Builders of automated handling lines need a robot arm that lifts car bodies, castings and full pallets, then carries, turns and sets them down. They build it into their own lines. It therefore has to arrive as one unit, hang from a crane, bolt to a plain floor and take standard tools without adapters.

The product is a floor-standing six-axis robot arm with its own stand. It works three shifts in dusty halls at 0 to 45 °C. If power fails, it must hold its load. If control fails, it must stop itself at the ends of its travel. After the cabinet's cables have been unplugged, it must still know its position. The line builder supplies the control cabinet, whose cables reach the foot of the robot. Tools need compressed air at 6 bar and a 24 V signal line near the elbow.

The maker is a foundry with a machine shop. Its lathes take 1 m between centres, and its iron is sound only in sections up to 60 mm thick.

| Target or limit | Value |
|---|---|
| Volume | 150 a year |
| Payload | 500 kg, centred up to 100 mm in front of the tool face and 50 mm off its axis |
| Reach, swing axis to wrist centre | at least 2,300 mm |
| Wrist centre above floor | up to at least 2,800 mm |
| Swing | at least ±130° |
| Speed, three main axes | at least 70°/s |
| Speed, wrist | at least 90°/s; last axis 140°/s |
| Repeatability | ±1 mm |
| Mass with stand | at most 3,200 kg |
| Footprint | at most 1,350 by 1,350 mm |
| Tool | 165 H7 recess, twelve M12 screws on a 236 mm circle, one 10 mm dowel |
| Floor | M16 anchors |
| Supply | 200 V, three-phase |

# The design

## What 500 kg does to each joint

The load weighs 4,905 N. I size for the arm stretched level, with the load 100 mm in front of the tool face.

- From the elbow: 1.226 m to the wrist centre, 0.25 m to the tool face and 0.1 m beyond. 4,905 × 1.576 = 7.7 kN m.
- From the bend axis: 4,905 × 0.3536 = 1.73 kN m, with the 50 mm side offset.
- From the swing axis: 4,905 × 2.894 = 14.2 kN m. The links bring it to about 25 kN m (estimate).

Robot and load weigh 31.5 kN on a half-depth of 0.585 m, which resists only 18 kN m. The stand would tip if it stood free, so each foot gets three M16 anchors.

## Where the heavy things go

| Choice | Taken | Rejected |
|---|---|---|
| Elbow drive | Motor at the shoulder, with a crank and a rear link | Motor at the elbow: it must hold all 7.7 kN m against a 6.4 kN m reducer, and it puts 98 kg on the lower arm |
| Lower arm's balance | Two spring cans | Counterweight on the arm, 0.8 m below the shoulder: at 61° of lean 5.6 kN m needs about 820 kg, which takes the robot past 3,200 kg |
| Wrist motors | Behind the forearm, with three concentric shafts | Motors in the wrist: 36 kg at 1.2 m, and their cables must cross a joint that turns ±360° |
| Tilting moment | Crossed-roller ring, 580 mm raceway | The swing reducer's own bearings, on a 340 mm carrier |

Crank and housing tail are both 520 mm long, so the elbow follows the crank one to one. The counterweight sits on the crank and does not load the lower arm's drive.

The lower arm is 1,050 mm and the forearm 1,200 mm, offset 250 mm upward. With the shoulder 400 mm forward and the arm leaning 61°, reach is 400 + 918 + 1,226 = 2,544 mm. The 420 mm stand is needed for height: without it the wrist centre stops at 2,766 mm.

## Torque, axis by axis

Motor torque × ratio × 0.81, limited to the reducer's rating:

| Axis | Needed, kN m | Rated, kN m | Motor, ratio | Speed |
|---|---|---|---|---|
| Swing | acceleration only | 5.5 (13.7 peak) | 5.5 kW, 3.4 × 57 | 80°/s |
| Lower arm | about 4 | 6.4 | 5.5 kW, 225 | 80°/s |
| Upper arm | about 5.0 | 6.4 | 5.5 kW, 225 | 80°/s |
| Roll | about 1.8 | 1.99 | 2.4 kW, 2 × 82 | 100°/s |
| Bend | about 1.8 | 1.97 | 2.4 kW, 2 × 81 | 100°/s |
| Twist | 0.25 | 0.8 | 2.4 kW, 101 | 160°/s |

At 80°/s the shoulder motors turn at 225 × 13.3 = 3,000 rpm, their top speed, so a higher ratio would cost speed.

The lower arm asks about 9.5 kN m at full lean (estimate). Each balancer then pulls 12.2 kN on a 0.23 m lever, and the pair gives 5.6 kN m. Upright, the force falls to 4 kN.

Every motor has a spring brake. At the shoulder it holds 72 × 225 = 16 kN m.

## Swing axis and its stop

The ring must carry the turret alone. A shim under the reducer is ground to the measured gap, and the reducer's output is screwed down last. Twenty M16 screws on a 280 mm circle hold 20 × 100 kN × 0.15 × 0.14 m = 42 kN m by friction, against about 17 at an emergency stop.

A runaway swing with 500 kg at the tool face brings about 5.1 kJ at 80°/s (estimate). Bumpers take about 0.8 kJ. The rest bends the tapered neck of a steel post, which is pressed into the base and renewed after a crash. Out of control the motor can reach 3,000 rpm, or 93°/s; with the load 100 mm further out that makes 5.4 × (93/80)² = 7.3 kJ. Until the switch has cut it off, the motor adds up to 13.7 × π/180 = 0.24 kJ a degree. The neck must be resized for both, which may load the base harder, so the base must be checked too.

## Shafts longer than the lathe

The bend shaft is 1,072 mm long, so it is made in two halves and shrunk together over a 40 mm spigot. The twist shaft is 1,262 mm long and cannot be turned. It is sawn from hardened bar and ground, and runs in three needle bearings inside the bend shaft. I expect the pair to whirl at about 4,000 rpm, against a top speed of 2,693.

## Pieces, materials, processes

At 150 a year patterns pay and dies do not.

| Pieces | Material | Process and what it asks |
|---|---|---|
| Base, motor carriers, gear case | Grey iron | Sand cast; 1.2° draft, 3 mm stock |
| Turret, arms, crank, link, housing, wrist | Ductile iron | Sand cast over cores; paired bores finished in line |
| Counterweight | Cast steel | Too thick for our iron; cored 96 mm |
| Added weights, covers, stand | S235 | Flame or laser cut; sawn box section, welded |
| Wrist covers | Aluminium A356 | Sand cast |
| Pivot pins, most drive shafts | 42CrMo4 | Turned, seats ground |
| Hubs, quill, tool flange | C45 | Turned |
| Spur gears | 16MnCr5 | Hobbed, case-hardened, bore ground |
| Springs | Spring steel | Coiled hot, peened, preset |

The turret's side walls thicken to 38 mm at their rear edges and run into the neck by R80, since these edges carry the overhang. A 14 mm bulkhead braces the lower arm's box under its fork, so that the swing racks the ears less.

Motors, reducers, bearings, seals, mitre gears, coupling, switches and bumpers are bought.

## Cables that twist and fold

The harness rises through an 80 mm tube on the swing axis. Between its clamps 1.2 m is free, so ±150° twists it 125°/m; the cable is rated for 180. Nine lines then hang in a loop at the shoulder and climb inside the lower arm to the elbow housing, where the tool's air and signal sockets are. No cable runs along the forearm.

A battery in the base backs up the encoders. Two diodes let a fresh pack go in before the old one comes off. Four overrun switches trip 1.5° past the ends of the swing, the lower arm and the linkage.

## Building and servicing it

1. Bolt the base to the stand; fit shim, ring and turret.
2. Join crank and lower arm and hoist both between the cheeks. The left reducer sets the axis; the right one finds its centre on the crank hub before it is screwed down.
3. Pin the link to the crank. Build the upper arm on a bench, then pin it to the lower arm and the link.
4. Hang the counterweight on its two pins and screw it on.
5. Close each balancer in a press as a cartridge, and pin it on with the arm upright.
6. Draw in the harness, then grease.

Each gear room has a grease inlet and an outlet. Four eye bolts lift the folded robot on plumb slings under a spreader, since a slanting pull lowers their rating; with the stand on it, each rear one takes about 12 kN of its 18.

## Check against the brief

| Target | Verdict |
|---|---|
| 150 a year | The processes suit it, but machine hours are still to be added up; not costed |
| 500 kg, offset | Main and twist drives hold it. Not shown for roll and bend: they have only about 9 % in hand on an estimate, so the wrist's own weight must be summed before release. Castings to be tested |
| Reach 2,300 mm | Met: 2,544 |
| Height 2,800 mm | Met: 3,186 |
| Swing ±130° | Met: ±150° |
| Speeds 70, 90, 140°/s | Geared for 80, 100, 160. The motors give rated torque only to about 1,500 rpm (5,500 W / 35 N m = 157 rad/s), so speed under full load must be checked on their torque curves |
| Repeatability ±1 mm | To be tested |
| Mass 3,200 kg | Met: 2,710 specified; my sum of the pieces is nearer 2,830, so it must be weighed |
| Footprint 1,350 mm square | Met: 1,196 by 1,170 over the feet |
| Tool, its air and signals, supply, crane | Met: 165 mm h7 pilot, twelve M12 on 236 mm, one 10 mm dowel; 10 mm air hose and 24 V socket at the elbow; 200 V motors; 12 kN on eye bolts for 18 |
| Floor, M16 anchors | Twelve 18 mm holes fit them; their pull at an emergency stop is still to be worked out |
| Load and position kept without power | Met: brakes hold 16 kN m against about 5 at the shoulder, and 20 × 162 = 3.2 against 1.8 at the bend; the battery's 8 Ah at 1 mA last 8,000 h |
| Stops itself at the ends of travel | Main axes have bumpers or pads, to be crash-tested, but the swing's post is too weak for a runaway at 93°/s, and there is no switch where the upper arm is fully raised; missed on the three wrist axes, which have neither stops nor switches. Bend needs fixed stops, roll and twist a trailing stop each, which may cost some of their ±360°; the raised upper arm needs a fifth switch |
| Dust, 0 to 45 °C, three shifts | To be tested; the motors' maker must confirm their rating at 45 °C, and reducer and bearing life must be calculated |

Weak spots that remain:

- The swing, roll and bend reducers are rated high for their size; their maker must confirm them.
- The stop post is not crash-tested; that must be done at 93°/s with full load and the motor still driving.
- A few places in the iron castings, such as the base's corner pads, are thicker than 60 mm. Risers or chills are still to be proved by pouring, and our iron is sound only to 60 mm, so these places must be cored thinner and their strength worked out again.
- The counterweight is still about 190 mm thick above its core. It is not shown that we can pour steel, or pour it sound at this thickness; if we can't, the casting must be bought from a steel foundry.
- Each lifting bracket has two round dowels, and some may not enter at first. A flattened pin would bear too little, so each bracket must be reamed together with the turret. Its dowel holes are drawn blind from the joint face, and must go right through to let the reamer in.
- The elbow's usable range depends on the lower arm, since the linkage must stay between 35° and 150°.
- Turning the roll axis also turns the bend and twist drives, which the controller must make up for.

## Not yet drawn

The model that follows lacks these, and each holds up its release:

- stops on the three wrist axes
- the upper arm's switch
- the post's new neck
- thinner iron sections
- through dowel holes in the lifting brackets

design.py (build123d, millimetres) builds the pieces and their assembly, and ends with product, the parts list, where each made piece names the folder of its shop programs. Its other words: bodies: what moves as one, the first standing still; joins: how the copies of a body hold; joints: a tree, each at 0 in the pose drawn; loops: pins that close a linkage; couples: gears, screws, belts and cables; springs: their two ends; cables: drawn only; order: each copy with the way it comes from, and how far; show: about six seconds of the product at work; stands: false if it is held, hung or bolted down; mounted: what a wall, door or bench holds; yearly: how many are made in a year; spec: the ratings, loads, sizes and flows of such a product; drives: what moves each axis; tools: tool points with their payload. Part 1 of 6:

FILE: design.py
"""Six-axis parallel-link robot, 500 kg payload, on its welded stand."""

import math
from functools import cache
from typing import NamedTuple

from build123d import *


# ---------------------------------------------------------------- shop standards
DRAFT = 1.2  # sand castings
STOCK = 3  # left on cast faces that are machined
EDGE = 10  # radius of cast edges
LEAD_IN = 0.5  # chamfer on turned ends
SEAL_CONE, ORING_CONE = (1.5, 4), (1, 1.73)  # lead-ins that a lip or an O-ring rides over: across, along
SLIP, EASY, LARGE_SLIP = 0.06, 0.12, 0.2  # taken off a spigot, off one that goes into a milled bore, and off the slewing ring's two
SEAT, LARGE_SEAT = 0.012, 0.04  # added to a ground seat for the ring that turns with it: k5, and m6 from 100 mm up
FLOATS, HOUSED, GRIP = 0.02, 0.012, 0.03  # added to the bore for an outer ring that slides (H7); taken off for one that is pressed (N6), and for a gear that is
PRESS, SMALL_PRESS, BUSH_PRESS = 0.06, 0.03, 0.08  # added to a ground pin, to one under 25 mm, and to a turned bush
SHIM = 1  # laminated; peeled in steps of 0.05 to set a bearing or the mesh of a mitre pair
RUNNING_GAP = 0.6  # across, between the fixed and the moving part of a bought unit
BACKLASH = 0.2
PITCH = {3: 0.5, 4: 0.7, 5: 0.8, 6: 1, 8: 1.25, 10: 1.5, 12: 1.75, 16: 2, 20: 2.5, 24: 3}
TAP_DRILL = {3: 2.5, 4: 3.3, 5: 4.2, 6: 5, 8: 6.8, 10: 8.5, 12: 10.2, 16: 14, 20: 17.5, 24: 21}
FINE_PITCH = 1.5
CLEARANCE = {3: 3.4, 4: 4.5, 5: 5.5, 6: 6.6, 8: 9, 10: 11, 12: 13.5, 16: 17.5, 20: 22}
HEAD = {3: (5.5, 2.5), 4: (7, 3), 5: (8.5, 4), 6: (10, 5), 8: (13, 6), 10: (16, 8), 12: (18, 10), 16: (24, 14), 20: (30, 17)}  # ISO 4762: head, socket
KEY_PLAY = 0.04
PORT = 10  # M10 plugs close the grease ports and the ways for a hexagon key
NIPPLE = 6  # each grease room has two ports: grease goes in at one while the other is open
SET_SCREW = (6, 8)  # ISO 4026
# Screws are class 12.9 and go in with thread-locking compound, which also seals those that reach a grease room.
# Motor flanges and covers that close a grease room without an O-ring are made up with liquid gasket
RELIEF = (16.5, 4)  # behind an M20 thread: diameter, width
SIDES = (1, -1)  # +x first
UP_FROM = (Align.CENTER, Align.CENTER, Align.MIN)
DOWN_FROM = (Align.CENTER, Align.CENTER, Align.MAX)


def polar(radius, angle):
    return radius * math.cos(math.radians(angle)), radius * math.sin(math.radians(angle))


def ring(radius, count, start=0):
    return [polar(radius, start + 360 * k / count) for k in range(count)]


def corners(x, y):
    return [(x, y), (-x, y), (-x, -y), (x, -y)]


def mirrored(spots):
    return [(s * x, y) for s in SIDES for x, y in spots]


def seat(at, out, x_dir):
    """A frame on a face: z points out of the metal."""
    return Location(Plane(at, x_dir=x_dir, z_dir=out))


def flank(side, x, y=0, z=0):
    """A frame on the right or left flank of a link, its y up."""
    return seat((side * x, y, z), (side, 0, 0), (0, side, 0))


def flanks(x, y=0, z=0):
    return [flank(side, x, y, z) for side in SIDES]


def fore(y, z=0, x=0):
    return seat((x, y, z), (0, -1, 0), (1, 0, 0))


def aft(y, z=0, x=0):
    return seat((x, y, z), (0, 1, 0), (-1, 0, 0))


def under(z, x=0, y=0):
    return seat((x, y, z), (0, 0, -1), (1, 0, 0))


def spin(angle):
    return Rot(0, 0, angle)


class Holes(NamedTuple):
    """Like holes, each from its frame into the metal. kind: plain (through), blind, reamed, tapped (blind), tapped through or tapped fine (through)."""
    places: list
    d: float
    depth: float
    kind: str = "plain"


def holes(seats, spots, d, depth, kind="plain"):
    return Holes([place * Pos(*spot) for place in seats for spot in spots], d, depth, kind)


class Bolts(NamedTuple):
    """A pattern of screws on a joint face: the clamped piece lies above it, the thread below."""
    spots: list
    size: int
    length: int
    grip: float

    def heads(self, *seats):
        return [place * Pos(*spot, self.grip) for place in seats or [Pos()] for spot in self.spots]

    def clear(self, *seats, depth=None):
        return Holes(self.heads(*seats), CLEARANCE[self.size], depth or self.grip)

    def tapped(self, *seats, through=None):
        depth = math.ceil(self.length - self.grip + 2 * PITCH[self.size])
        return holes(seats or [Pos()], self.spots, self.size, through or depth, "tapped through" if through else "tapped")


def zero_mark(place):
    """Each axis has two of these, which stand in line at its zero; that tells the encoder's turn, and its count does the rest"""
    return Holes([place], 4, 3, "blind")


class Key(NamedTuple):
    """DIN 6885 A"""
    width: float
    height: float
    sunk: float  # in the shaft
    way: float  # in the hub
    length: float


SMALL_KEY, BEND_KEY, LONG_KEY = Key(5, 5, 3, 2.3, 25), Key(8, 7, 4, 3.3, 28), Key(14, 9, 5.5, 3.8, 36)  # for shafts of 17, 30 and 50


class Clip(NamedTuple):
    """A circlip, DIN 471 or DIN 472, and its groove."""
    inside: float
    outside: float
    thickness: float
    groove: float


CIRCLIP, BEND_CLIP = Clip(16.2, 22, 1, 1.1), Clip(28.6, 36, 1.5, 1.6)  # on shafts of 17 and 30
BORE_CLIP, EYE_CLIP, ROLL_CLIP = Clip(34, 42.5, 1.75, 1.85), Clip(54, 65, 2, 2.15), Clip(71, 83.5, 2.5, 2.65)  # in bores of 40, 62 and 80

# ---------------------------------------------------------------- axes
SHOULDER_Y, SHOULDER_Z = -400, 900  # from the swing axis and the mounting face
LOWER_ARM = 1050
FOREARM_RISE, FOREARM = 250, 1200
FLANGE_X = 250
TAIL = 520  # elbow to link, and shoulder to link
LEAN = 48
SWING_RANGE, LOWER_RANGE, UPPER_RANGE = (-150, 150), (-55, 61), (-30, 113)
SWING_POSE, BEND_POSE, BEND_LIMIT = -90, 90, 125
LINKAGE_RANGE = (35, 150)  # between crank and lower arm
OVERRUN, STOP_PAST = 1.5, 2  # degrees past the end of a range: there a switch drops the brakes, and there the stop is met

# ---------------------------------------------------------------- stand
STAND_W, STAND_D, STAND_H = 1070, 1150, 420
TOP_T, TOP_LIP, TOP_OPENING = 25, 5, 420  # the opening gives a way to the swing reducer's screws
TUBE, TUBE_WALL, TUBE_R = 120, 10, 15
FOOT_L, FOOT_W, FOOT_T, FOOT_OUT = 200, 150, 20, 28
ANCHOR_D, ANCHORS = 18, [(70, y) for y in (-48, 0, 48)]
LEG_X, LEG_Y = (STAND_W - TUBE) / 2 - TOP_LIP, (STAND_D - TUBE) / 2 - TOP_LIP
LEG_L, FRONT_RAIL_L, SIDE_RAIL_L = STAND_H - TOP_T - FOOT_T, 2 * LEG_X - TUBE, 2 * LEG_Y - TUBE

# ---------------------------------------------------------------- base
DRUM_R, DRUM_FLAT, DRUM_H, DRUM_WALL, DECK_T = 468, 418, 288, 16, 20
STEP_R, STEP_Z, RACE_R, RACE_Z = 410, 300, 300, 312
SOLE_R, SOLE_H, RELIEF_W, RELIEF_H = 110, 45, 370, 22
PAD_IN, PAD_SLOPE = 175, ((440, 130), (590, 66))  # the corner pads fall away from the drum
WELL_R, WELL_Z, WELL_T = 228, 190, 30  # holds the swing reducer
SWING_SHIM = 2.8  # ground to the measured gap, so that the slewing ring alone carries the turret
BASE_WASHER = (21, 37, 3)  # ISO 7089 M20
BASE_BOLTS = Bolts(corners(368, 370) + corners(310, 432), 20, 70, SOLE_H + BASE_WASHER[2])
SPOT_FACE = 44
HATCH_W, HATCH_H, HATCH_T, HATCH_Z, HATCH_RIM = 370, 240, 5, 158, 32
HATCH_CORNERS = (70, 25)  # of the openings: the arm's overhang loads the front one's, and the rear one's clear the sockets
HATCH_BOLTS = Bolts(corners(170, 104) + [(0, 104), (0, -104), (170, 0), (-170, 0)], 6, 16, HATCH_T)
HATCHES = [flank(s, DRUM_FLAT) * Rot(-DRAFT, 0, 0) * Pos(0, HATCH_Z) for s in SIDES]
DECK_HOLES = holes([Pos(0, 0, STEP_Z)], ring(380, 8), 10, STEP_Z - DRUM_H + DECK_T, "tapped through")  # for range stops and fixtures
STOP_R, STOP_ANGLE, STOP_W, STOP_H = 378, -157, 56, 82
STOP_SEAT = spin(STOP_ANGLE) * Pos(STOP_R, 0, STEP_Z)
# The post's neck bears the drive's 36 kN. At full speed, reach and load the swing brings 5.1 kJ: the bumpers take 0.8 and the neck, which tapers so that all of it yields, the rest.
# It bends from 60 to 140 kN, by 32 degrees and 18 % of strain, and the turret stands 11 degrees after the bumpers met
STOP_NECK, STOP_NECK_Z, STOP_FILLET = (58, 40), (-90, 14), 12  # at its root and under the head
STOP_SHANK, STOP_BOSS = (75, 110), (150, 135)  # across and long; the boss hangs under the deck
STOP_COLLAR, STOP_RECESS, STOP_DRIFT = (82, 3), 88, 36  # a bent post is driven out through the hole in the boss's floor
STOP_DISH = 116  # in the step, for the head to lean into
STOP_SUNK = STOP_COLLAR[1] - STOP_NECK_Z[0]
STOP_FOOT = STOP_SEAT * Pos(0, 0, -STOP_SUNK)
BUMPER_W, BUMPER_H, BUMPER_STUD, BUMPER_RISE = 42, 26, Bolts([(0, 0)], 8, 12, 0), 58
STOP_PAD_D, STOP_PAD_H = 60, 16
STOP_BUMPERS = [seat((0, s * STOP_W / 2, BUMPER_RISE), (0, s, 0), (1, 0, 0)) for s in SIDES]
KEEPER_H, KEEPER_BOLT = 20, Bolts([(10, 0)], 6, 16, 6)  # a plate under each swing bumper keeps it square; it is thin and its screw is sunk, which leaves the bumpers their whole stroke
SUNK_HEAD = (13.44, 4)  # ISO 10642 M6: head, socket
KEEPER_RISE = BUMPER_RISE - (BUMPER_W + KEEPER_H) / 2
STOP_KEEPERS = [aft(STOP_W / 2, KEEPER_RISE), fore(-STOP_W / 2, KEEPER_RISE)]
# Plugs, backup cells and their board on the hatch toward the cabinet
SOCKET_W, SOCKET_H, SOCKETS = 86, 35, [Pos(-75, y) for y in (-56, 0, 56)]  # cut-out and screws of a size 16B housing; main motors, wrist motors, encoders
SOCKET_BOLTS = Bolts(corners(51.5, 16), 4, 10, 5)
BOARD_W, BOARD_H, BOARD_T, STANDOFF = 70, 50, 1.6, 10
BOARD_AT, PACK_AT = (40, 45), (54, -36)
BATTERY_PLUG, SPARE_PLUG, BACKUP_PLUG = (16, 12), (16, -12), (-18, 0)  # on the board
BOARD_BOLTS = Bolts(corners(30, 20), 3, 6, BOARD_T)
PACK_BOLTS = Bolts([(38, 0), (-38, 0)], 4, 8, 3)
FITTING, AIR_INLET = (16, 10), (12, -60)  # fine thread of the air couplings and the tool socket
EARTH_SEAT, EARTH_BOLT, EARTH_LUG = under(WELL_Z - WELL_T, -115), Bolts([(0, 0)], 8, 16, 2), (16, 30, 8)  # on bare iron; the lug's eye, reach and barrel

# Each cable's place in the slit rubber inserts that grip the harness on both sides of a joint
MAIN_CABLE, WRIST_CABLE, AIR_HOSE, ENCODER_CABLE, LEAD = 19, 13, 10, 7, 4
TUBE_LANES = {MAIN_CABLE: [polar(22, a) for a in (-30, 210, 90)], WRIST_CABLE: ring(25.5, 3, 30), AIR_HOSE: [(0, 0)],
              ENCODER_CABLE: [polar(28.5, a) for a in (5, 175, 55)] + ring(12.5, 3, 30) + [polar(28.5, 125)], LEAD: ring(8.75, 3, 210)}
SIDE_LANES = {MAIN_CABLE: [(0, 6)], ENCODER_CABLE: [(0, -11)], LEAD: [(11, -8), (-11, -8)]}
ARM_LANES = {WRIST_CABLE: [polar(16, a) for a in (-30, 210, 90)], AIR_HOSE: [(0, 0)], ENCODER_CABLE: ring(13, 3, 30) + [polar(22.5, 270)], LEAD: [polar(22, 150)]}
HARNESS_HOLE, INSERT_L, OVERSIZE = 60, 16, 0.4  # the plugs pass with their split shells off; rubber is larger than its hole by so much
LOOP_LANES = {WRIST_CABLE: [polar(13, a) for a in (-30, 210, 90)], AIR_HOSE: [(0, 0)], ENCODER_CABLE: ring(9.5, 3, 30) + [polar(17.5, 150)], LEAD: [polar(16.5, 30)]}


class Clamp(NamedTuple):
    """A block clamp round a grommet: across, high and along the harness."""
    across: float
    high: float
    along: float
    bore: float
    bolts: Bolts


BASE_CLAMP = Clamp(120, 104, 24, 72, Bolts([(48, 0), (-48, 0)], 8, 120, 104))
LOOP_CLAMP = Clamp(84, 66, 24, 46, Bolts([(33, 0), (-33, 0)], 8, 80, 66))
HOOD_CLAMP = LOOP_CLAMP._replace(across=74, high=52, bolts=Bolts([(29, 0), (-29, 0)], 6, 55, 45.5))  # its screws are sunk, to clear the crank
LOOP_SQUEEZE, LOOP_LIP = 1, (50, 3)  # the clamps close the loop's grommets by so much, three times what the lanes take up; a lip lies on each side: across, thick
CLAMP_AT = (-150, 125)  # under the well
CLAMP_SEAT = under(WELL_Z - WELL_T - STOCK, *CLAMP_AT) * spin(90)
LOOP_Z, LOOP_X, LOOP_R = 44, 200, 145  # the slack loop that lies in the base

# ---------------------------------------------------------------- motors and reducers
# The motors have catalogue frames. The reducers are built to order and fill their housings


class Motor(NamedTuple):
    frame: float
    flange: float
    stack: float  # where stator, brake and encoder end, from the flange
    brake: float
    end: float
    spigot: float
    shaft: float
    reach: float
    key: Key
    bolts: Bolts


MAIN_MOTOR = Motor(180, 20, 150, 200, 245, 114.3, 35, 58, Key(10, 8, 5, 3.3, 35), Bolts(ring(100, 4, 45), 12, 35, 20))  # 180 frame
WRIST_MOTOR = Motor(130, 12, 135, 180, 215, 110, 22, 45, Key(6, 6, 3.5, 2.8, 22), Bolts(ring(72.5, 4, 45), 8, 25, 12))  # 130 frame
SPIGOT_H, MOTOR_SLIP = 3, 0.02  # nothing is pressed onto a shaft that carries an encoder
POWER_SOCKET, ENCODER_SOCKET, SOCKET_UP = 30, 14, 14  # fine threads of the round connectors
PLUG_L, PLUG_OUT, ENCODER_PLUG_L = 80, 58, 38


class Reducer(NamedTuple):
    """A cycloidal unit along z from its output face."""
    carrier: float
    length: float
    bore: float
    pilot: float
    case: list  # diameters, each with where it ends
    case_from: float
    case_bolts: Bolts
    out_bolts: Bolts
    ratio: float  # with the case held; one less with the output held


# The swing's torque passes by friction: 20 screws of 100 kN on dry faces (0.15) hold 42 kN m and the case's 24 hold 40, against 17 at an emergency stop
SWING_OUT_BOLTS = Bolts([spot for k, spot in enumerate(ring(140, 24)) if k % 6], 16, 60, WELL_T)
SWING_REDUCER = Reducer(340, 120, 101, 140, [(380, 85), (440, 110), (380, 120)], 20, Bolts(ring(205, 24, 7.5), 12, 50, 25), SWING_OUT_BOLTS, 57)
MAIN_REDUCER = Reducer(250, 148, 58, 100, [(310, 116), (370, 136), (290, 142)], 28, Bolts(ring(170, 16, 11.25), 12, 65, 38), Bolts(ring(75, 14), 20, 120, 88), 225)
WRIST_REDUCER = Reducer(190, 73, 68, 100, [(226, 34), (270, 62), (215, 76)], 6, Bolts(ring(124, 12, 15), 10, 45, 28), Bolts(ring(75, 4, 33) + ring(75, 4, 57), 16, 80, 56), 82)
TWIST_REDUCER = Reducer(140, 60, 40, 0, [(190, 48), (150, 60)], 12, Bolts(ring(85, 14), 8, 40, 27), Bolts(ring(55, 12), 12, 25, 9), 101)
REDUCER_TORQUE, START_STOP = {"Swing": 5500, "Main": 6400, "Wrist": 2000, "Twist": 800}, 2.5  # N m for their life; times that while an axis starts or stops
PILOT_H, INPUT_COLLAR, OUTPUT_CONE = 5, (20, 32), (5.5, 10)  # the cone leads a shoulder reducer through its seal
ORING_CORD, ORING_GROOVE = 2.5, (2, 3.4)  # groove: depth, width

# Bearings and seals: bore, outside, width
CRANK_BEARING = (180, 225, 22)  # 61836
ELBOW_BEARING = (60, 100, 30)  # 33112
LINK_BEARING = (45, 85, 24.75)  # 32209
SPINDLE_BEARING = (17, 40, 13.25)  # 30203
EYE_BEARING, EYE_OUTER_W = (40, 62, 28), 22  # GE40UK
ROLL_BEARING = (50, 80, 16)  # 6010
BEND_BEARING = (30, 55, 13)  # 6006
IDLER_BEARING = (20, 47, 14)  # 6204
SMALL_BEARING = (17, 47, 14)  # 6303
QUILL_BEARING = (60, 78, 10)  # 61812
NEEDLE_BEARING = (17, 23, 16)  # drawn cup
MAIN_SEAL, TUBE_SEAL, ROLL_SEAL, PIVOT_SEAL_W = (250, 280, 15), (80, 100, 10), (55, 72, 10), 10

# ---------------------------------------------------------------- swing axis and turret
SLEW_BORE, SLEW_RACE, SLEW_D, SLEW_H, SLEW_STEP = 480, 580, 690, 36, 10
SLEW_CENTRING, SLEW_SPIGOT_H = 584, 6  # a spigot of the base stands in the inner ring's bore, one of the turret in this step of the outer ring
SLEW_IN_BOLTS = Bolts(ring(265, 16, 11.25), 12, 45, 23)
TURRET_Z, TURRET_T = RACE_Z + SLEW_STEP + SLEW_H, 30
SLEW_OUT_BOLTS = Bolts(ring(320, 20, -36)[:15], 12, 50, TURRET_T)  # none under the turret's chin
SKIRT_D, SKIRT_Z, GEAR_ROOM_Z, FLOOR_Z = 440, WELL_Z + SWING_REDUCER.case[1][1], 354, 380
SWING_MODULE, SWING_PINION, SWING_WHEEL, SWING_GEAR_Z, SWING_GEAR_W = 3, 20, 68, 322, 28
SWING_SLEEVE, SWING_KEY, SWING_HUB, SWING_PAD = 100, MAIN_MOTOR.key._replace(length=26), (50, 18), MAIN_MOTOR.frame
SWING_OFFSET = SWING_MODULE * (SWING_PINION + SWING_WHEEL) / 2
SWING_MOTOR_SEAT = Pos(0, -SWING_OFFSET, FLOOR_Z) * spin(90)
CABLE_TUBE, TUBE_Z, TUBE_SEAT = (TUBE_SEAL[0], 72, 237), 135, 18  # it hangs in the turret's floor and turns with it
MOUTH_BORE, MOUTH_L, MOUTH_COLLAR_T = 66, 12, 6
TURRET_HALF, TURRET_WALL, NECK_R, NECK_Z, NECK_BLEND = 234, 20, 290, 470, 16
CHEEK_R, CHEEK_IN, CHEEK_X, OUTPUT_X = 185, 132, 236, 120
CRANK_SIDE_PLAY = 0.6  # the right reducer finds its centre on the crank hub before it is screwed down, so that nothing strains the crank bearing
TURRET_HEEL = [(130, 386, 16), (130, 466, 16), (5, 480, 80)]  # the side walls' rear edges carry the arm's overhang, and run into the neck by this radius
TURRET_SIDE = [(-200, 386, 16), *TURRET_HEEL, (5, 800, 60), (-60, 895, 30), (-505, 895, 16), (-505, 655, 20)]
TURRET_RIM, TURRET_RIM_X = [(-100, 370, 0), (410, 370, 0), (410, 880, 0), (-240, 880, 0), (-240, 802, 0), (-45, 802, 10), (-100, 540, 100)], 196  # thickens those edges inward to this, from floor to cheek
CHIN_CONE = ((272, 455), (660, 705))  # radius and height: the chin runs round into the neck
TURRET_BOX, BOX_HALF = [(-470, 625, 14), (-470, 830, 14), (-640, 830, 8), (-556, 750, 60), (-556, 699, 14)], 155
TURRET_BEAM, BEAM_HALF, BEAM_BEVEL = [(-662, 797, 14), (-480, 797, 14), (-480, 910, 14), (-662, 910, 14)], 240, 42
LUG_IN, BEAM_Z, BEAM_NOTCH = 148, 849, (30, 22)  # a notch beside each lug: wide, deep
LUG_POCKET, LUG_POCKET_X = [(-642, 780, 6), (-572, 780, 6), (-580, 868, 6), (-596, 868, 6), (-604, 847, 6), (-642, 847, 6)], (162, 204)  # keeps the lugs castable
ARM_ROOM = [(-222, 432, 20), (400, 432, 20), (400, 1300, 20), (-622, 1300, 20), (-622, 847, 10), (-536, 812, 20), (-536, 706, 20)]
SIDE_ROOM = [(-222, 432, 20), (400, 432, 20), (400, 848, 20), (-64, 848, 20), (-90, 870, 20), (-330, 870, 20), (-485, 760, 20), (-485, 661, 20)]
EAR_IN, EAR_X, EAR_R, EAR_RISE = 152, 186, 42, 240
DOG_FROM, DOG_TO, DOG_R, DOG_Z = -82, -52, 400, 315  # the dog that meets the stop block at both ends of the swing
DOG_BUMPERS = [spin(a) * seat((STOP_R, 0, STEP_Z + BUMPER_RISE), (0, s, 0), (1, 0, 0)) for a, s in ((DOG_FROM, -1), (DOG_TO, 1))]
DOG_KEEPERS = [spin(a) * face(0, STEP_Z + KEEPER_RISE, STOP_R) for a, face in ((DOG_FROM, fore), (DOG_TO, aft))]
DOG_MIDDLE = (DOG_FROM + DOG_TO) / 2
SHOULDER_AXIS = Pos(0, SHOULDER_Y, SHOULDER_Z)
# The lower arm meets two bumpers behind the shoulder and two pads in the front beam, the counterweight two pads on the neck
LOWER_MARK, UPPER_MARK = -20, -45  # the zero marks' angles from upright
ARM_BUMPER, LEDGE_W = (126, -125, 890), 54
ARM_BUMPERS = [Pos(s * ARM_BUMPER[0], *ARM_BUMPER[1:]) for s in SIDES]
LEDGE = [(102, 900), (102, 858), (216, 760), (216, 900)]  # carries a bumper: x, z
ARM_FRONT, ARM_FRONT_LEAN, WEIGHT_LOW = 136, 3.4, -18  # the faces that strike
FRONT_STOP = SHOULDER_AXIS * Rot(LOWER_RANGE[1] + STOP_PAST + ARM_FRONT_LEAN, 0, 0) * aft(-ARM_FRONT - STOP_PAD_H, 165)
WEIGHT_STOP = SHOULDER_AXIS * Rot(UPPER_RANGE[0] - STOP_PAST, 0, 0) * Pos(0, 825, WEIGHT_LOW - STOP_PAD_H)
STOP_PADS = [stop * Pos(s * x, 0) for stop, x in ((FRONT_STOP, 80), (WEIGHT_STOP, 50)) for s in SIDES]
# Folded as drawn, the robot hangs on four plumb slings under a spreader 390 wide in front, 710 behind and 790 long.
FRONT_EYES = [Pos(s * 195, -630, 904) * spin(turn) for s, turn in ((-1, -35), (1, -80))]  # their rings turn clear of the cheeks
EYE_THREAD, EYE_SEAT = 24, 54
# A bracket on each flank holds a rear eye bolt outside the balancer; two dowels carry the shear
REAR_EYE, BRACKET_Z, BRACKET_T, BRACKET_TIP = (355, 160), 840, 60, 36
BRACKET_Y, BRACKET_FOOT = -113, (146, 52)  # the foot: long, thick
BRACKET_BOLTS = Bolts([(y, 0) for y in (-27, 0, 27)], 16, 75, 50)
BRACKET_DOWEL, BRACKET_DOWELS = (20, 50), mirrored([(55, 0)])
BRACKET_PAD = [(-194, 802, 10), (-28, 802, 10), (-28, 838, 10), (-56, 879, 10), (-194, 879, 10)]  # on the turret's rim
BRACKET_SEATS = flanks(CHEEK_X, BRACKET_Y, BRACKET_Z)
REAR_EYES = [Pos(s * REAR_EYE[0], REAR_EYE[1], BRACKET_Z + BRACKET_T / 2) for s in SIDES]
EYE_BOLTS = FRONT_EYES + REAR_EYES
# A vane on the lower arm comes before one of two switches just past each end of its range
# A switch trips when its vane's leading edge reaches the middle of its face; slots let it be set along the vane's path
FRONT_SWITCH, SWITCH_X, SWITCH_NOSE, SWITCH_AXIS, SWITCH_GAP = 42, 195, (25, 45), 13, 2
SWITCH_FACE, SWITCH_SETTING = 8, 3  # across the sensing face; how far the slots go each way
VANE_R, VANE_BOLT = 200, Bolts([(0, 0)], 8, 25, 17)  # a screw's head, set 2 mm off the switches and locked by its nut
VANE_LEAD = math.degrees(HEAD[VANE_BOLT.size][0] / 2 / VANE_R)  # from its middle to its edge
VANE_ANGLE = FRONT_SWITCH - LOWER_RANGE[1] - OVERRUN - VANE_LEAD
SWITCH_SEATS = [SHOULDER_AXIS * Rot(angle, 0, 0) * Pos(0, 0, CHEEK_R + 5) * Rot(0, -DRAFT, 0) * Pos(-SWITCH_X, 0, 0)
                for angle in (FRONT_SWITCH, LOWER_RANGE[0] - OVERRUN + VANE_ANGLE - VANE_LEAD)]
# A lobe on the cable tube stands before a switch under the well wherever the swing is past its range
CAM_R, LOBE_R, LOBE_HALF, CAM_T = 52, 68, 180 - SWING_RANGE[1] - OVERRUN, 12
SWING_SWITCH_SEAT = spin(-SWING_POSE) * under(WELL_Z - WELL_T, -LOBE_R - SWITCH_GAP - SWITCH_NOSE[1])
SWITCH_BOLTS = Bolts([(18, 0), (-18, 0)], 4, 30, 22)
# The swing's grease goes in from below, through the well's floor, the shim and the reducer's carrier to its discs, and out above the gears; the lower port drains it too
SWING_INLET_SPOT, GREASE_WAY = polar(100, 45), 12
SWING_INLET = holes([Pos(*SWING_INLET_SPOT) * under(WELL_Z - WELL_T)], [(0, 0)], PORT, WELL_T - SWING_SHIM, "tapped through")
SWING_OUTLET = holes([Pos(0, 0, FLOOR_Z - 2)], [(130, 70)], PORT, FLOOR_Z - GEAR_ROOM_Z, "tapped through")
GROMMET, GROMMET_AT = 46, (-258, 634)
LOOP_CLAMP_SEAT = Pos(-126, -8, 450)  # on a boss beside the swing motor, far below the link's boss
FENCE, FENCE_X = [(-545, 370, 0), (-255, 370, 0), (-255, 685, 20), (-370, 685, 40), (-440, 740, 40), (-545, 740, 0)], (62, 74)  # keeps the shoulder's loop out from under the crank
TURRET_SIDE_HOLES = [(-125, 547), (-40, 480), (-40, 740), (-400, 640)]  # for accessories and fixtures
TURRET_FLANGE_HOLES = mirrored([polar(320, a) for a in (-27, 27, 63)])
CARRIER_T, CARRIER_STEP_R, CARRIER_STEP, CARRIER_SQUARE, CARRIER_H = 18, 148, 38, 188, 64
CARRIER_X = OUTPUT_X + MAIN_REDUCER.case[1][1]
GREASE_PORTS = ring(120, 4)
CARRIER_KEY_WAY = holes([aft(CARRIER_SQUARE / 2, 50)], [(0, 0)], PORT, 40, "tapped through")  # to the screw of the reducer's clamp hub

# ---------------------------------------------------------------- lower arm: y toward its back, z along it
ARM_HALF, ARM_FLARE, ARM_WALL = 122, 1, 14
ARM_HUB_R, ELBOW_R, ELBOW_X = 135, 88, 165
ARM_SIDE = [(0, 0, ARM_HUB_R), (400, 330, -300), (0, LOWER_ARM, ELBOW_R + 2), (-95, 925, 70), (-140, 865, 46)]
SLOT_HALF, FORK_HALF = 62, 93
CRANK_SLOT = [(-160, -45, 8), (-160, -160, 8), (232, -160, 8), (232, 353, 8), (40, 305, 8), (-116, 110, 30), (-116, -33, 8)]
SLOT_STEP = (-5, -74)  # the front wall runs further down on the left
FORK_GAP = [(-220, 895, 8), (20, 895, 20), (140, 825, 8), (140, 1200, 8), (-220, 1200, 8)]
FORK_FLOOR_Z, FORK_FILLET = 847, 6  # a bulkhead closes the box here, and the ears stand on it, so that the swing's torque can't rack the fork
FORK_WAY, FORK_WAY_Y = (120, 140, 45), -25  # the harness slides through it: across, along, corner radius
ARM_LUG, ARM_LUG_X = [(-110, 205, 14), (100, 205, 14), (100, 290, 14), (-20, 335, 14), (-110, 300, 14)], 136
ARM_NOSE, ARM_NOSE_X = [(225, 13.5, 6), (312, 13.5, 6), (312, 60, 14), (225, 160, 14)], 148  # drawn as it stands on the rear bumpers
ARM_WEB = (18, 372, 440)  # behind the place that the link's bumper strikes: thick, from, to
ARM_FRONT_HOLES = holes([Rot(ARM_FRONT_LEAN, 0, 0) * fore(-ARM_FRONT)], [(-90, 56), (88, 92)], 10, 12, "tapped")
ARM_RIGHT_X, CRANK_BEARING_X = 118, 95
BALANCER_Z, BALANCER_BOSS_R = 885, 42
WINDOW_W, WINDOW_L, WINDOW_Z, WINDOW_Y = 110, 220, 560, 94
ARM_COVER = (160, 270, 3)
ARM_COVER_SEAT = aft(WINDOW_Y, WINDOW_Z)
ARM_COVER_BOLTS = Bolts(corners(67, 122) + [(67, 0), (-67, 0)], 6, 12, ARM_COVER[2])
# The harness enters the left leg by a hood on its hub, along the hub's rim; a web shuts it off from the crank
HOOD, HOOD_X = [(100, -2, 0), (226, -2, 6), (226, 76, 60), (100, 208, 0), (30, 190, 0)], 127
HOOD_MOUTH_Z, HOOD_RIM_R = 30, 146  # under the mouth the hood's outer wall runs on, and carries the clamp that holds the loop's moving end
HOOD_WAY, HOOD_WAY_X = [(0, HOOD_MOUTH_Z, 0), (212, HOOD_MOUTH_Z, 0), (212, 70, 50), (80, 208, 0), (0, 180, 0)], (69, 112)
HOOD_LUG_T = 9
HOOD_CLAMP_SEAT = flank(1, HOOD_LUG_T - HOOD_X, 186, 13)
HUB_BACKING = (ARM_HUB_R + 7, ARM_HUB_R + 35)  # a cone behind the left hub face keeps a full wall between the milled face and the core
GUARD = [(-10, 110, 0), (130, 110, 0), (130, 290, 0), (-10, 290, 20)]
VANE_SEAT = flank(-1, 123, *polar(VANE_R, 90 + VANE_ANGLE))
# Two more on the left elbow ear come before a switch on the elbow housing just past each end of the linkage's range
LINKAGE_SWITCH, LINKAGE_X, LINKAGE_SWITCH_R = 33, 152, 159  # at this angle the vanes lie between the cap's screws
LINKAGE_PAST = OVERRUN + math.degrees(HEAD[VANE_BOLT.size][0] / 2 / (LINKAGE_SWITCH_R - SWITCH_NOSE[1] - SWITCH_GAP))  # to a vane's middle
LINKAGE_VANES = [Pos(0, 0, LOWER_ARM) * Rot(LINKAGE_SWITCH - end, 0, 0) * Pos(0, 0, ELBOW_R + 2) * Rot(0, -DRAFT, 0) * Pos(-LINKAGE_X, 0, 0)
                 for end in (LINKAGE_RANGE[0] - LINKAGE_PAST, LINKAGE_RANGE[1] + LINKAGE_PAST)]
LINKAGE_SWITCH_SEAT = Rot(LINKAGE_SWITCH, 0, 0) * flank(-1, LINKAGE_X - SWITCH_AXIS, LINKAGE_SWITCH_R)
ARM_SIDE_HOLES = [(-105, 420), (45, 420), (-125, 740), (45, 740)]  # for fixtures, behind the balancers


class Pivot(NamedTuple):
    """A pin pressed into the middle link up to its collar, with a tapered roller bearing, a seal and a cap in each ear."""
    bearing: tuple
    track: float  # under the seals; smaller than the pressed seat, so that it passes the bore untouched
    pin: float
    middle: float  # half the width of the link that holds the pin
    ear: float
    spigot: float
    cap: float
    crown: float
    well: float  # round the grease nipple
    bolts: Bolts


ELBOW = Pivot(ELBOW_BEARING, 70, 75, 88, ELBOW_X, 10, 170, 125, 34, Bolts(ring(74, 8, 22.5), 8, 25, 12))
LINK = Pivot(LINK_BEARING, 55, 60, 42, 92, 8, 128, 80, 0, Bolts(ring(54, 8, 22.5), 6, 20, 10))
PIVOT_COLLAR, WELL_DEPTH = (6, 3), 2  # the collar: wider than the seat by, thick
CROWN_H = 8

# ---------------------------------------------------------------- crank, link and counterweight: from the shoulder
CRANK_HALF, CRANK_HUB_R, CRANK_BOSS_R, CHANNEL_HALF, LINK_GAP = 58, 105, 72, 36, 46
WEIGHT_Y, CRANK_FLANGE_T, CRANK_FLANGE_HALF, CRANK_FLANGE_Z = 780, 30, 92, (-20, 235)
CRANK_SIDE = [(0, 0, CRANK_HUB_R), (250, -280, -200), (TAIL, 0, 78), (748, 0, 20), (748, 215, 20), (560, 240, -160), (250, 280, -200)]
CHANNEL = [(112, -56, 20), (300, -56, 20), (350, -36, 20), (450, -36, 20), (500, -56, 20), (600, -56, 20), (745, 10, 20), (745, 80, 10), (800, 112, 10), (800, 300, 10), (112, 300, 10)]
CRANK_RECESS = (80, 10)  # radius, and the x of its floor: keeps the hub castable
CRANK_POCKET, CRANK_POCKET_HALF = [(345, -100, 4), (460, -100, 4), (432, -54, 10), (372, -54, 10)], 46  # clears the swing motor when the counterweight lies on its pads
CRANK_HOLES = [(200, -20), (380, 40), (380, -30), (690, 60)]  # for fixtures
CRANK_BOLTS = MAIN_REDUCER.out_bolts._replace(length=180, grip=MAIN_REDUCER.out_bolts.grip + OUTPUT_X - CRANK_HALF)
WEIGHT_BOLTS = Bolts([(s * 76, z) for s in SIDES for z in (95, 155, 215)], 16, 55, CRANK_FLANGE_T)  # above the link's ears, so that a driver reaches them
WEIGHT_DOWEL, WEIGHT_DOWELS = (20, 50), mirrored([(74, 30)])  # the counterweight hangs on them while the screws go in, and they carry the shear
# The left one is a diamond pin, its p6 shank pressed in with the lands above and below: it bears weight, and gives along the line of the two holes
DIAMOND_LAND, DIAMOND_FLANK, DIAMOND_PLAY, DIAMOND_SUNK = 4, 30, 0.04, 1  # a land's width; the flanks' angle; taken off its head; its round shank ends so far under the joint face
WEIGHT_HALF, WEIGHT_BOSS_HALF, WEIGHT_PARTING = 432, 125, 110
WEIGHT_SIDE = [(1000, -20, 10), (1066, 50, 10), (1068, WEIGHT_PARTING, 0), (1063, 335, 10), (905, 262, 10), (786, 146, 10), (785, WEIGHT_PARTING, 0), (788, -10, 10)]
WEIGHT_BOSS = [(WEIGHT_Y, WEIGHT_LOW, 4), (900, WEIGHT_LOW, 0), (900, 245, 0), (WEIGHT_Y, 238, 4)]
WEIGHT_NOTCH = [(770, 92, 0), (1080, 284, 0), (1080, 360, 0), (770, 360, 0)]  # the link lies in it, and clears its rear edge until its own bumper is pressed
WEIGHT_RELIEF, WEIGHT_RELIEF_PAST = (STOP_R + 42, STEP_Z + STOP_H + 6, 10), STOP_PAST + 1  # the swing's stop post passes under it with the pads pressed flat: radius, height and corner about the swing axis
WEIGHT_CORE = (868, 80, 96)  # y, z, diameter: cored to keep the section castable
LIFTING_HOLES = holes([Pos(0, *WEIGHT_SIDE[4][:2]) * Rot(24.8, 0, 0)], mirrored([(110, 50)]), 20, 36, "tapped")  # for two eye bolts
PLATE_T = 40
INNER_PLATE = [(785, -8, 6), (912, -8, 6), (964, 80, 6), (964, 298, 10), (915, 268, 6), (785, 146, 6)]
OUTER_PLATE = [(785, -8, 6), (898, -8, 6), (898, 256, 6), (846, 172, 30), (785, 128, 6)]
INNER_PLATE_BOLTS = Bolts([(941, 186), (941, 101)], 20, 45, 18)
OUTER_PLATE_BOLTS = Bolts([(860, 126), (860, 42)], 16, 35, 12)
PLATE_HOLES = [(812, 20), (812, 110)]  # for fixtures
LINK_HALF, LINK_DEPTH, LINK_EYE_R = 28, 84, 62
LINK_HEAD, LINK_HEAD_Z = 104, LOWER_ARM - 181  # its bumper meets the housing's tail at one end of the linkage's range, and the lower arm's back at the other
LINK_BUMPER = fore(-LINK_HEAD, LINK_HEAD_Z)
LINK_HOLES = [(0, z) for z in (150, LOWER_ARM / 2, LOWER_ARM - 150)]  # for fixtures

# ---------------------------------------------------------------- balancers: z from the upper pin, away from the rod
BALANCER_X = 230
CAN_D, CAN_BORE, CAN_TOP, CAN_HEAD_T, CAN_END, CAN_SPIGOT = 180, 156, -55, 18, -542, 4
CAN_COVER_T, CAN_COVER_STEP, CAN_COVER_SPIGOT, CAN_SEAM = 14, (124, 18), 4, (178, 40, 3)  # the seam: bottom, from the end, wide
CAN_BOLTS = Bolts(ring(84, 12, 15), 6, 25, CAN_COVER_T)
CAN_EYE, CAN_EYE_T = [(-52, CAN_TOP, 0), (52, CAN_TOP, 0), (52, 22, 6), (22, 52, 6), (-22, 52, 6), (-52, 22, 6)], 56
CAN_EYE_BOLTS = Bolts([(40, 0), (-40, 0)], 12, 45, CAN_HEAD_T + CAN_SPIGOT)
ROD_D, ROD_L, ROD_THREAD, ROD_EYE_R, ROD_EYE_T, ROD_NECK, ROD_IN_EYE = 30, 438, 20, 42, 40, 78, 30
ROD_LOCK = holes([under(-ROD_EYE_T / 2, 0, ROD_NECK - 19)], [(0, 0)], SET_SCREW[0], (ROD_EYE_T - ROD_THREAD) / 2 + 2, "tapped through")
PISTON_D, PISTON_T, PISTON_PLATE_T, PISTON_NUT_H, GUIDE_D, GUIDE_W = 152, 20, 5, 20, 144, 16
BUSH_D, BUSH_COLLAR, BUSH_COLLAR_T, SPRING_BOSS = 38, 48, 3, (80, 10)  # the boss centres the inner spring at each end
OUTER_SPRING, INNER_SPRING, SPRING_FREE = (150, 17, 11), (110, 13, 15), 483  # outside, wire, active coils; 54 N/mm together, 4 to 12.2 kN, 210 to 640 MPa, 36 mm short of solid
PIN_ROOT, PIN_COLLAR, PIN_WASHER_T, PIN_FLANGE = 30, 47, 10, 78
PIN_CAP, PIN_CAP_NECK, PIN_CAP_BORE = (56, 21), 4, 17  # the washer is a thick cap, with its screw sunk in it
PIN_FLANGE_BOLTS = Bolts(ring(31, 6), 6, 20, 8)
PIN_COLLAR_L = BALANCER_X - EAR_X - EYE_BEARING[2] / 2

PIN_BOLT = Bolts([(0, 0)], 10, 25, PIN_WASHER_T)
BALANCER_REACH = polar(BALANCER_Z, 90 - LEAN)[0], polar(BALANCER_Z, 90 - LEAN)[1] - EAR_RISE
BALANCER_L = math.hypot(*BALANCER_REACH)
PISTON_Z = ROD_NECK + ROD_L - BALANCER_L
SPRING_Z = CAN_END + CAN_COVER_SPIGOT
SPRING_L = PISTON_Z - SPRING_Z

# ---------------------------------------------------------------- elbow housing: from the elbow
HOUSING_HALF, HOUSING_WALL, HOUSING_FRONT, HOUSING_BACK = ELBOW.middle, 16, -120, 55
BARREL_R, BARREL_BACK_R, BARREL_BORE = 128, 100, 150
HOUSING_SIDE = [(0, 0, 85), (150, -60, -62), (290, -90, -92), (TAIL, 0, 76), (520, 138, 18), (300, 142, 18), (185, 215, -92), (100, 190, -50), (30, 270, 20), (-96, 270, 20), (-96, 90, 20)]
TAIL_RIB, TAIL_RIB_HALF = [(330, 14, 14), (400, 22, 30), (480, 82, 40), (566, 92, 14), (536, 159, 18), (330, 163, 14)], 108
TAIL_BOX, TAIL_BOX_HALF = [(100, 58, 30), (320, 58, 14), (320, 10, 14), (400, 18, 14), (400, 164, 14), (285, 166, 30), (185, 127, 60), (100, 150, 14)], 130
TAIL_BEVEL = (315, 395)
HOUSING_ROOM = [(70, 22, 20), (275, 22, 20), (330, 50, 20), (440, 94, 20), (515, 98, 14), (510, 140, 14), (290, 142, 30), (185, 104, 60), (30, 135, 20), (30, 240, 10), (-85, 240, 10), (-85, 75, 20), (40, 75, 20)]
TAIL_ROOM = [(125, 76, 10), (330, 76, 10), (330, 144, 10), (290, 144, 30), (185, 108, 60), (125, 122, 10)]
TAIL_GAP = [(270, -110, 8), (640, -110, 8), (640, 76, 8), (440, 76, 20), (330, 30, 8), (270, -5, 8)]
HOUSING_CABLE_HOLES = [under(20, 0, 170) * spin(180), Pos(0, 255, 138)]  # in below, out on top
TOOL_SUPPLY = [flank(-1, TAIL_BOX_HALF, y, z) for y, z in ((250, 102), (295, 112))]  # air and signals for a gripper
BAR_LUG, BAR_LUG_HALF, BAR_Z, BAR_D, BAR_L, BAR_THREAD = [(-34, 340, 12), (34, 340, 12), (28, 448, 12), (-28, 448, 12)], 30, 420, 28, 300, (20, 30)
BAR_END, BAR_BOLT = Pos(0, 0, BAR_L), Bolts([(0, 0)], 12, 16, 0)  # holds what is slid onto the bar
HOUSING_SIDE_HOLES = [(-60, 110), (80, 45), (250, 45), (420, 120)]  # for fixtures and cable clamps
BAR_LUG_HOLES = mirrored([(17, 396)])  # for fixtures and cable ties
NOSE = fore(HOUSING_FRONT, FOREARM_RISE)  # gear case, forearm and shafts lie along its z
TWIST_PAD_EDGE = FOREARM_RISE - WRIST_MOTOR.frame / 2 - 2  # the tail keeps the cutter from going lower
TWIST_MOTOR_SEAT = aft(HOUSING_BACK, FOREARM_RISE) * spin(-90)
HOUSING_KEY_WAY = holes([NOSE * spin(135) * flank(1, 108, 0, -141)], [(0, 0)], PORT, 36, "tapped through")  # to the coupling's clamp screw

# ---------------------------------------------------------------- gear case and forearm: along the nose
CASE_FLOOR, CASE_H, CASE_SPIGOT, CASE_COVER_T, CASE_COVER_BORE = 14, 63, 6, 12, 150  # the roll wheel passes the cover
CASE_HALF = [(278, -128, 20), (278, 18, 20), (212, 18, 6), (206, 36, 12), (100, 36, 0)]
CASE_MODULE, PINION_TEETH, IDLER_TEETH, WHEEL_TEETH, GEAR_W, TRAIN_DIP = 2.5, 28, 42, 56, 20, 15
IDLER_R = CASE_MODULE * (WHEEL_TEETH + IDLER_TEETH) / 2
PINION_R = IDLER_R + CASE_MODULE * (IDLER_TEETH + PINION_TEETH) / 2
TRAINS = (-TRAIN_DIP, 180 + TRAIN_DIP)  # roll on the right, bend on the left
BEND_GEAR_Z, ROLL_GEAR_Z, IDLER_PIN_END, IDLER_COLLAR = 17, 40, 8, 26
PINION_W, PINION_HUB = ROLL_GEAR_Z + GEAR_W - BEND_GEAR_Z, (38, 11)
SIDE_MOTOR_SEATS = [Pos(*polar(PINION_R, a)) * Rot(0, 180, 0) * spin(-90 * s) for a, s in zip(TRAINS, SIDES)]
CASE_BOLTS = Bolts(mirrored([(267, -45), (255, -118), (150, -116), (190, 25), (262, 7)]), 6, 25, CASE_COVER_T)
CASE_PORTS = holes([aft(CASE_HALF[-1][1], 38)], mirrored([(165, 0)]), PORT, 40, "tapped through")  # grease in and out
FOREARM_Z, FOREARM_FLANGE = CASE_H + CASE_COVER_T, 25
FOREARM_BOLTS = Bolts([polar(113, a) for a in (20, 45, 70, 110, 135, 160, 235, 258, 282, 305)], 12, 120, FOREARM_Z + FOREARM_FLANGE)
WRIST_Z = FOREARM + HOUSING_FRONT
ROLL_FACE = 256  # wrist centre to the roll reducer's output
FOREARM_END = WRIST_Z - ROLL_FACE - WRIST_REDUCER.case[1][1]
FOREARM_R, FOREARM_WALL, FOREARM_PILOT, ROLL_BEARING_Z = 96, 10, 6, 80
DRUM_L, DRUM_SOCKET, BULKHEAD = 85, 16, (42, 56)  # from the forearm's end; the bulkhead and its seal close the roll reducer's grease room
FOREARM_PADS, FOREARM_PAD = (300, 500), (150, 60, 104)  # two saddles underneath: across, along, from the axis
DRUM_PORTS = [spin(a) * flank(1, WRIST_REDUCER.case[1][0] / 2, 0, FOREARM_END - 28) for a in (-30, 150)]
# Each shaft: seats, body, bore. Wheels and bearings are pressed up to the shoulders
ROLL_SHAFT, BEND_SHAFT, TWIST_SHAFT = (50, ROLL_SEAL[0], 35), (30, 33, 19), 17
ROLL_SPAN, BEND_SPAN, TWIST_SPAN = (ROLL_GEAR_Z, WRIST_Z - 274), (-10, WRIST_Z - 18), (-120, WRIST_Z + 62)
ROLL_KEYS, BEND_KEYS, TWIST_KEYS = (60, WRIST_Z - 302), (22.5, WRIST_Z - 50.5), (-106, WRIST_Z + 33)
ROLL_SLIDE = 0.02  # the roll shaft's front end slides into its reducer, and is centred before its key meets the keyway
# The twist shaft is located at its front bearing alone. The coupling's discs give 0.9 each way at 80 N/mm, so 0.2 of growth puts 16 N on the motor
COUPLING, COUPLING_SPAN, COUPLING_HUB, COUPLING_SPACER = (68, 31), (-154, -88), 25, 10  # outside and the discs' bore

# ---------------------------------------------------------------- wrist: z along the bend axis, x to the flange, y to the forearm
BEND_FACE, HEAD_TOP, HEAD_FRONT, HEAD_R, HEAD_TOP_R, NECK_HALF = -58, 66, -80, 100, 76, 42
HEAD_NECK = [(-83, -46, 12), (225, -46, 12), (225, 62, 12), (-83, 62, 12)]
HEAD_CONE = [(NECK_HALF, 160), (88, 226), (HEAD_R, 246)]
HEAD_FIXTURE_SPOTS = [polar(90, a) for a in (15, 90, 165)]
CHAMBER_R, MITRE_ROOM_R, HEAD_CAP_BORE, HEAD_WAY = 47, 51, 62, 56  # the bend bearing and the mitre gear pass the way
BEARING_STOP, END_PLAY = (HEAD_CAP_BORE - 0.5, 41, 3), 0.05  # outside, inside, thickness
HEAD_PORTS = holes(flanks(HEAD_TOP_R, 0, 22), [(0, 0)], PORT, HEAD_TOP_R - CHAMBER_R + 2, "tapped through")  # grease in and out
HEAD_CAP, HEAD_CAP_BOSS = (72, 88, 8), (48, 10)
HEAD_CAP_BOLTS = Bolts(corners(27, 35), 5, 16, HEAD_CAP[2])


class Mitre(NamedTuple):
    module: float
    teeth: int
    face: float
    bore: float
    hub: float
    back: float  # from the apex
    key: Key


BEND_MITRE, TWIST_MITRE = Mitre(3, 28, 14, 30, 46, 66, BEND_KEY), Mitre(2.5, 20, 10, 17, 29, 46, SMALL_KEY)
STUB_COLLAR, STUB_SPAN, INPUT_FROM, WRIST_INPUT_FROM = 58, (34, 120), 4, 16
RING_R, RING_TOP_R, RING_Z = 156, 130, (-60, -72, -106)
RING_EAR, RING_LUGS = (-185, 0), [(118, 122), (118, -122)]
ROUND_COVER_R, ROUND_COVER_H, ROUND_COVER_RIM, ROUND_COVER_T, ROUND_COVER_COLLAR = 152, 41, 35, 10, (114, 15)
ROUND_COVER_BOLTS = Bolts(ring(144, 8, 22.5)[1:-1], 6, 50, RING_Z[1] - RING_Z[2])  # down through the ring; none under the twist housing
ROUND_COVER_PORTS = holes([Pos(0, 0, ROUND_COVER_H - 1.5)], ring(92, 2, 90), PORT, ROUND_COVER_T, "tapped through")  # grease in and out
PLATE_X, PLATE_HALF, TWIST_R, TWIST_X = (103, 128), 62, 95, 230
TWIST_FACE = TWIST_X - TWIST_REDUCER.case[0][1]
TWIST_CHAMBER_X, TWIST_CHAMBER_R, TWIST_PORTS = 109, 43, corners(49, 36)
TWIST_NIPPLE = Rot(30, 0, 0) * fore(-TWIST_R, 0, 150)
WRIST_MODULE, WRIST_TEETH, WRIST_IDLER_TEETH, WRIST_GEAR_Z, WRIST_GEAR_W = 2, 32, 37, 87, 16
LAY_X = WRIST_MODULE * (WRIST_TEETH + WRIST_IDLER_TEETH)
SLIM_Z, SLIM_WALL = (70, 84, 106), 12  # underside, floor, rim
SLIM_CASE = [(-42, -36, 36), (20, -32, 42), (LAY_X, 0, 48), (20, 32, 42), (-42, 36, 36)]
SLIM_NIPPLE = flank(-1, SLIM_CASE[0][2] - SLIM_CASE[0][0] + 1, -20, SLIM_Z[0]) * Rot(-DRAFT, 0, 0) * Pos(0, 24)
SLIM_COVER_T, SLIM_DOME, SLIM_DOME_H = 8, [(-35, -30, 30), (15, -26, 35), (72, 0, 36), (15, 26, 35), (-35, 30, 30)], 20
SLIM_BOLTS = Bolts([(-72, 0), (LAY_X + 42, 0)] + [(x, s * y) for x, y in ((-42, 66), (30, 67), (110, 49)) for s in SIDES], 5, 16, SLIM_COVER_T)
WRIST_IDLER_W = 18
# Each spindle runs in two tapered roller bearings, back to back on a circlip; a shim under its gear sets them, and is peeled to size under a sliding dummy hub
SPINDLE_SPAN, SPINDLE_COLLAR, SPINDLE_BEARING_Z = (19, 105.5), 23, 48.5
BORE_CLIP_Z = SPINDLE_BEARING_Z + SPINDLE_BEARING[2]
SPINDLE_SHIM_Z = BORE_CLIP_Z + BORE_CLIP.thickness + SPINDLE_BEARING[2]
SPINDLE_KEYS, MITRE_CLIP_Z = (33, 90.3), 18.8
DRAW_THREAD = holes([Pos(0, 0, SPINDLE_SPAN[1])], [(0, 0)], 6, 12, "tapped")  # a screw in it draws the gear on through a sleeve, so that no load reaches the mitre gears
SMALL_SHIM, BEND_SHIM = (24, 17.2, SHIM), (42, 30.2, SHIM)  # outside, inside, thickness
QUILL_SPAN, QUILL_BEARING_Z = (44, 83), 73
FLANGE_D, FLANGE_BACK = 270, 219
PILOT_D, PILOT_RISE, PILOT_BORE = 165 - 0.02, 6, 150  # h7, for a tool's 165 H7 recess
PILOT_GRIP, PILOT_RELIEF = 7, 0.5  # the bore opens as a cone above the disc's skirt, so that the press fit can't swell the pilot
TOOL_CIRCLE, TOOL_THREAD, TOOL_DOWEL, DOWEL_L, DOWEL_SUNK = 236, 12, 10, 35, 14
TOOL_HOLES = [polar(TOOL_CIRCLE / 2, 22.5 * k) for k in range(16) if k % 4 != 2]
TOOL_DOWELS = ring(TOOL_CIRCLE / 2, 2, 45)


# ================================================================ features that many pieces share
def rounded(points):
    """A sketch through corners (u, v, radius), anticlockwise."""
    with BuildSketch() as sketch:
        Polygon(*[p[:2] for p in points], align=None)
        for u, v, radius in points:
            if radius:
                fillet(sketch.vertices().sort_by_distance((u, v, 0))[0], radius)
    return sketch.sketch


def belt(circles, grow=0):
    """A sketch drawn tight round circles (u, v, radius), anticlockwise; a negative radius is a hollow."""
    circles = [(Vector(u, v), r + grow) for u, v, r in circles]
    runs = []
    for (a, ra), (b, rb) in zip(circles, circles[1:] + circles[:1]):
        way = math.atan2((b - a).Y, (b - a).X) + math.asin((ra - rb) / (b - a).length)
        out = Vector(math.sin(way), -math.cos(way))
        runs.append((a + out * ra, b + out * rb))
    with BuildSketch() as sketch:
        with BuildLine():
            for (start, end), (onward, _) in zip(runs, runs[1:] + runs[:1]):
                Line(start, end)
                TangentArc(end, onward, tangent=end - start)
        make_face()
    return sketch.sketch


def disc(radius, u=0, v=0):
    with BuildSketch() as sketch:
        with Locations((u, v)):
            Circle(radius)
    return sketch.sketch


def slab(outline, half, edge=EDGE):
    """A side outline drawn out both ways from the parting at x = 0, with draft and round edges."""
    with BuildPart() as part:
        extrude(Plane.YZ * outline, half, taper=DRAFT)
        if edge:
            fillet(part.faces().sort_by(Axis.X)[-1].edges(), edge)
        mirror(about=Plane.YZ)
    return part.part


def bounds(front, back):
    """All between two drafted faces that stand square to y."""
    return slab(rounded([(front, -500, 0), (back, -500, 0), (back, 500, 0), (front, 500, 0)]), 200, 0)


def prism(outline, half, edge=0):
    """A side outline drawn straight across: a room that a core forms."""
    with BuildPart() as part:
        extrude(Plane.YZ * outline, half, both=True)
        if edge:
            fillet([e for face in part.faces().filter_by(Axis.X) for e in face.edges()], edge)
    return part.part


def spun(profile, place=Pos()):
    """A profile (radius, z) revolved about the z of a frame."""
    with BuildPart() as part:
        with BuildSketch(Plane.XZ):
            Polygon(*profile, align=None)
        revolve(axis=Axis.Z)
    return part.part.moved(place)


def stepped(start, outside, inside=(), lead_in=LEAD_IN, cones=()):
    """The profile of a turned piece: diameters, each with the z where it ends, and a lead-in on every corner.
    cones gives a corner, by its diameter and z, a longer one: across, along."""
    def side(steps):
        starts = [start] + [z for _, z in steps]
        return [(d / 2, z) for (d, end), begin in zip(steps, starts) for z in (begin, end)]

    points = [Vector(*p) for p in side(outside) + side(inside or [(0, outside[-1][1])])[::-1]]
    profile = []
    for before, p, after in zip(points[-1:] + points, points, points[1:] + points[:1]):
        into, onward = p - before, after - p
        cone = dict(cones).get((2 * p.X, p.Y))
        if cone or p.X > 0 and into.cross(onward).Z > 0 and min(into.length, onward.length) > 2 * lead_in > 0:
            across, along = cone or (lead_in, lead_in)
            profile += [p + leg.normalized() * (along if leg.Y else across) for leg in (-into, onward)]
        else:
            profile.append(p)
    return [(p.X, p.Y) for p in profile]


def gear_blank(outside, inside):
    """The profile of a gear before its teeth are cut: square outside, with lead-ins in the bore."""
    widest_bore = max(d for d, _ in inside) / 2 + 2 * LEAD_IN
    return [p for p in stepped(0, outside, inside, 0) if p[0] > widest_bore] + [p for p in stepped(0, outside, inside) if p[0] < widest_bore]


def bore(places, d, depth):
    with Locations(*places):
        Cylinder(d / 2, depth, align=DOWN_FROM, mode=Mode.SUBTRACT)


class Seat(NamedTuple):
    """A round face or bore that is machined into a casting, from low to high along the z of its frames."""
    name: str
    places: list
    d: float
    low: float
    high: float
    inner: float = 0
    mouth: tuple = (LEAD_IN, LEAD_IN)  # a bore's lead-in: across, along
    spigot: float = 0  # the height of the spigot that stays standing inside a face
    in_line: bool = False  # a bore that is roughed first, and taken to size in one holding with the others on its axis

    def room(self, place):
        r, inner, (across, along) = self.d / 2, self.inner / 2, self.mouth
        rim = [(r, self.high)] if self.high else [(r, -along), (r + across, 0)]
        middle = [(inner - across, self.high), (inner - across, self.spigot), (inner, self.spigot - along)] if self.spigot else [(inner, self.high)]
        return spun([(inner, self.low), (r, self.low), *rim, *middle], place)


def faced(name, places, d, stock=2 * STOCK, inner=0):
    return Seat(name, places, d, 0, stock, inner)


def bored(name, places, d, depth, **more):
    return Seat(name, places, d, -depth, 0, **more)


def spigoted(name, place, d, spigot, height, inner):
    """A face with a spigot standing on it: the spigot's top, and then the face round it."""
    return [faced("top of the spigot", [place * Pos(0, 0, height)], d, inner=inner), Seat(name, [place], d, 0, height, spigot - LARGE_SLIP, spigot=height)]


def housing(bearing, pressed=False):
    return bearing[1] - HOUSED if pressed else bearing[1] + FLOATS


def machine(*seats):
    for each_seat in seats:
        add([each_seat.room(place) for place in each_seat.places], mode=Mode.SUBTRACT)


def drill(*patterns):
    for pattern in patterns:
        if pattern.kind == "tapped":
            bore(pattern.places, TAP_DRILL[pattern.d], pattern.depth + 2 * PITCH[pattern.d])
        bore(pattern.places, pattern.d, pattern.depth)


def keyway(d, start, end, key):
    with Locations((0, 0, start)):
        Box(d / 2 + key.way, key.width + KEY_PLAY, end - start, align=(Align.MIN, Align.CENTER, Align.MIN), mode=Mode.SUBTRACT)


def thread_relief():
    machine(faced("thread relief", [under(0)], ROD_THREAD + 2, RELIEF[1], RELIEF[0]))


def shaft_groove(bottom, z, width):
    machine(faced("groove", [Pos(0, 0, z)], bottom + 10, width, bottom))


def bore_groove(clip, z, x=0):
    bore([Pos(x, 0, z + clip.groove)], clip.outside, clip.groove)
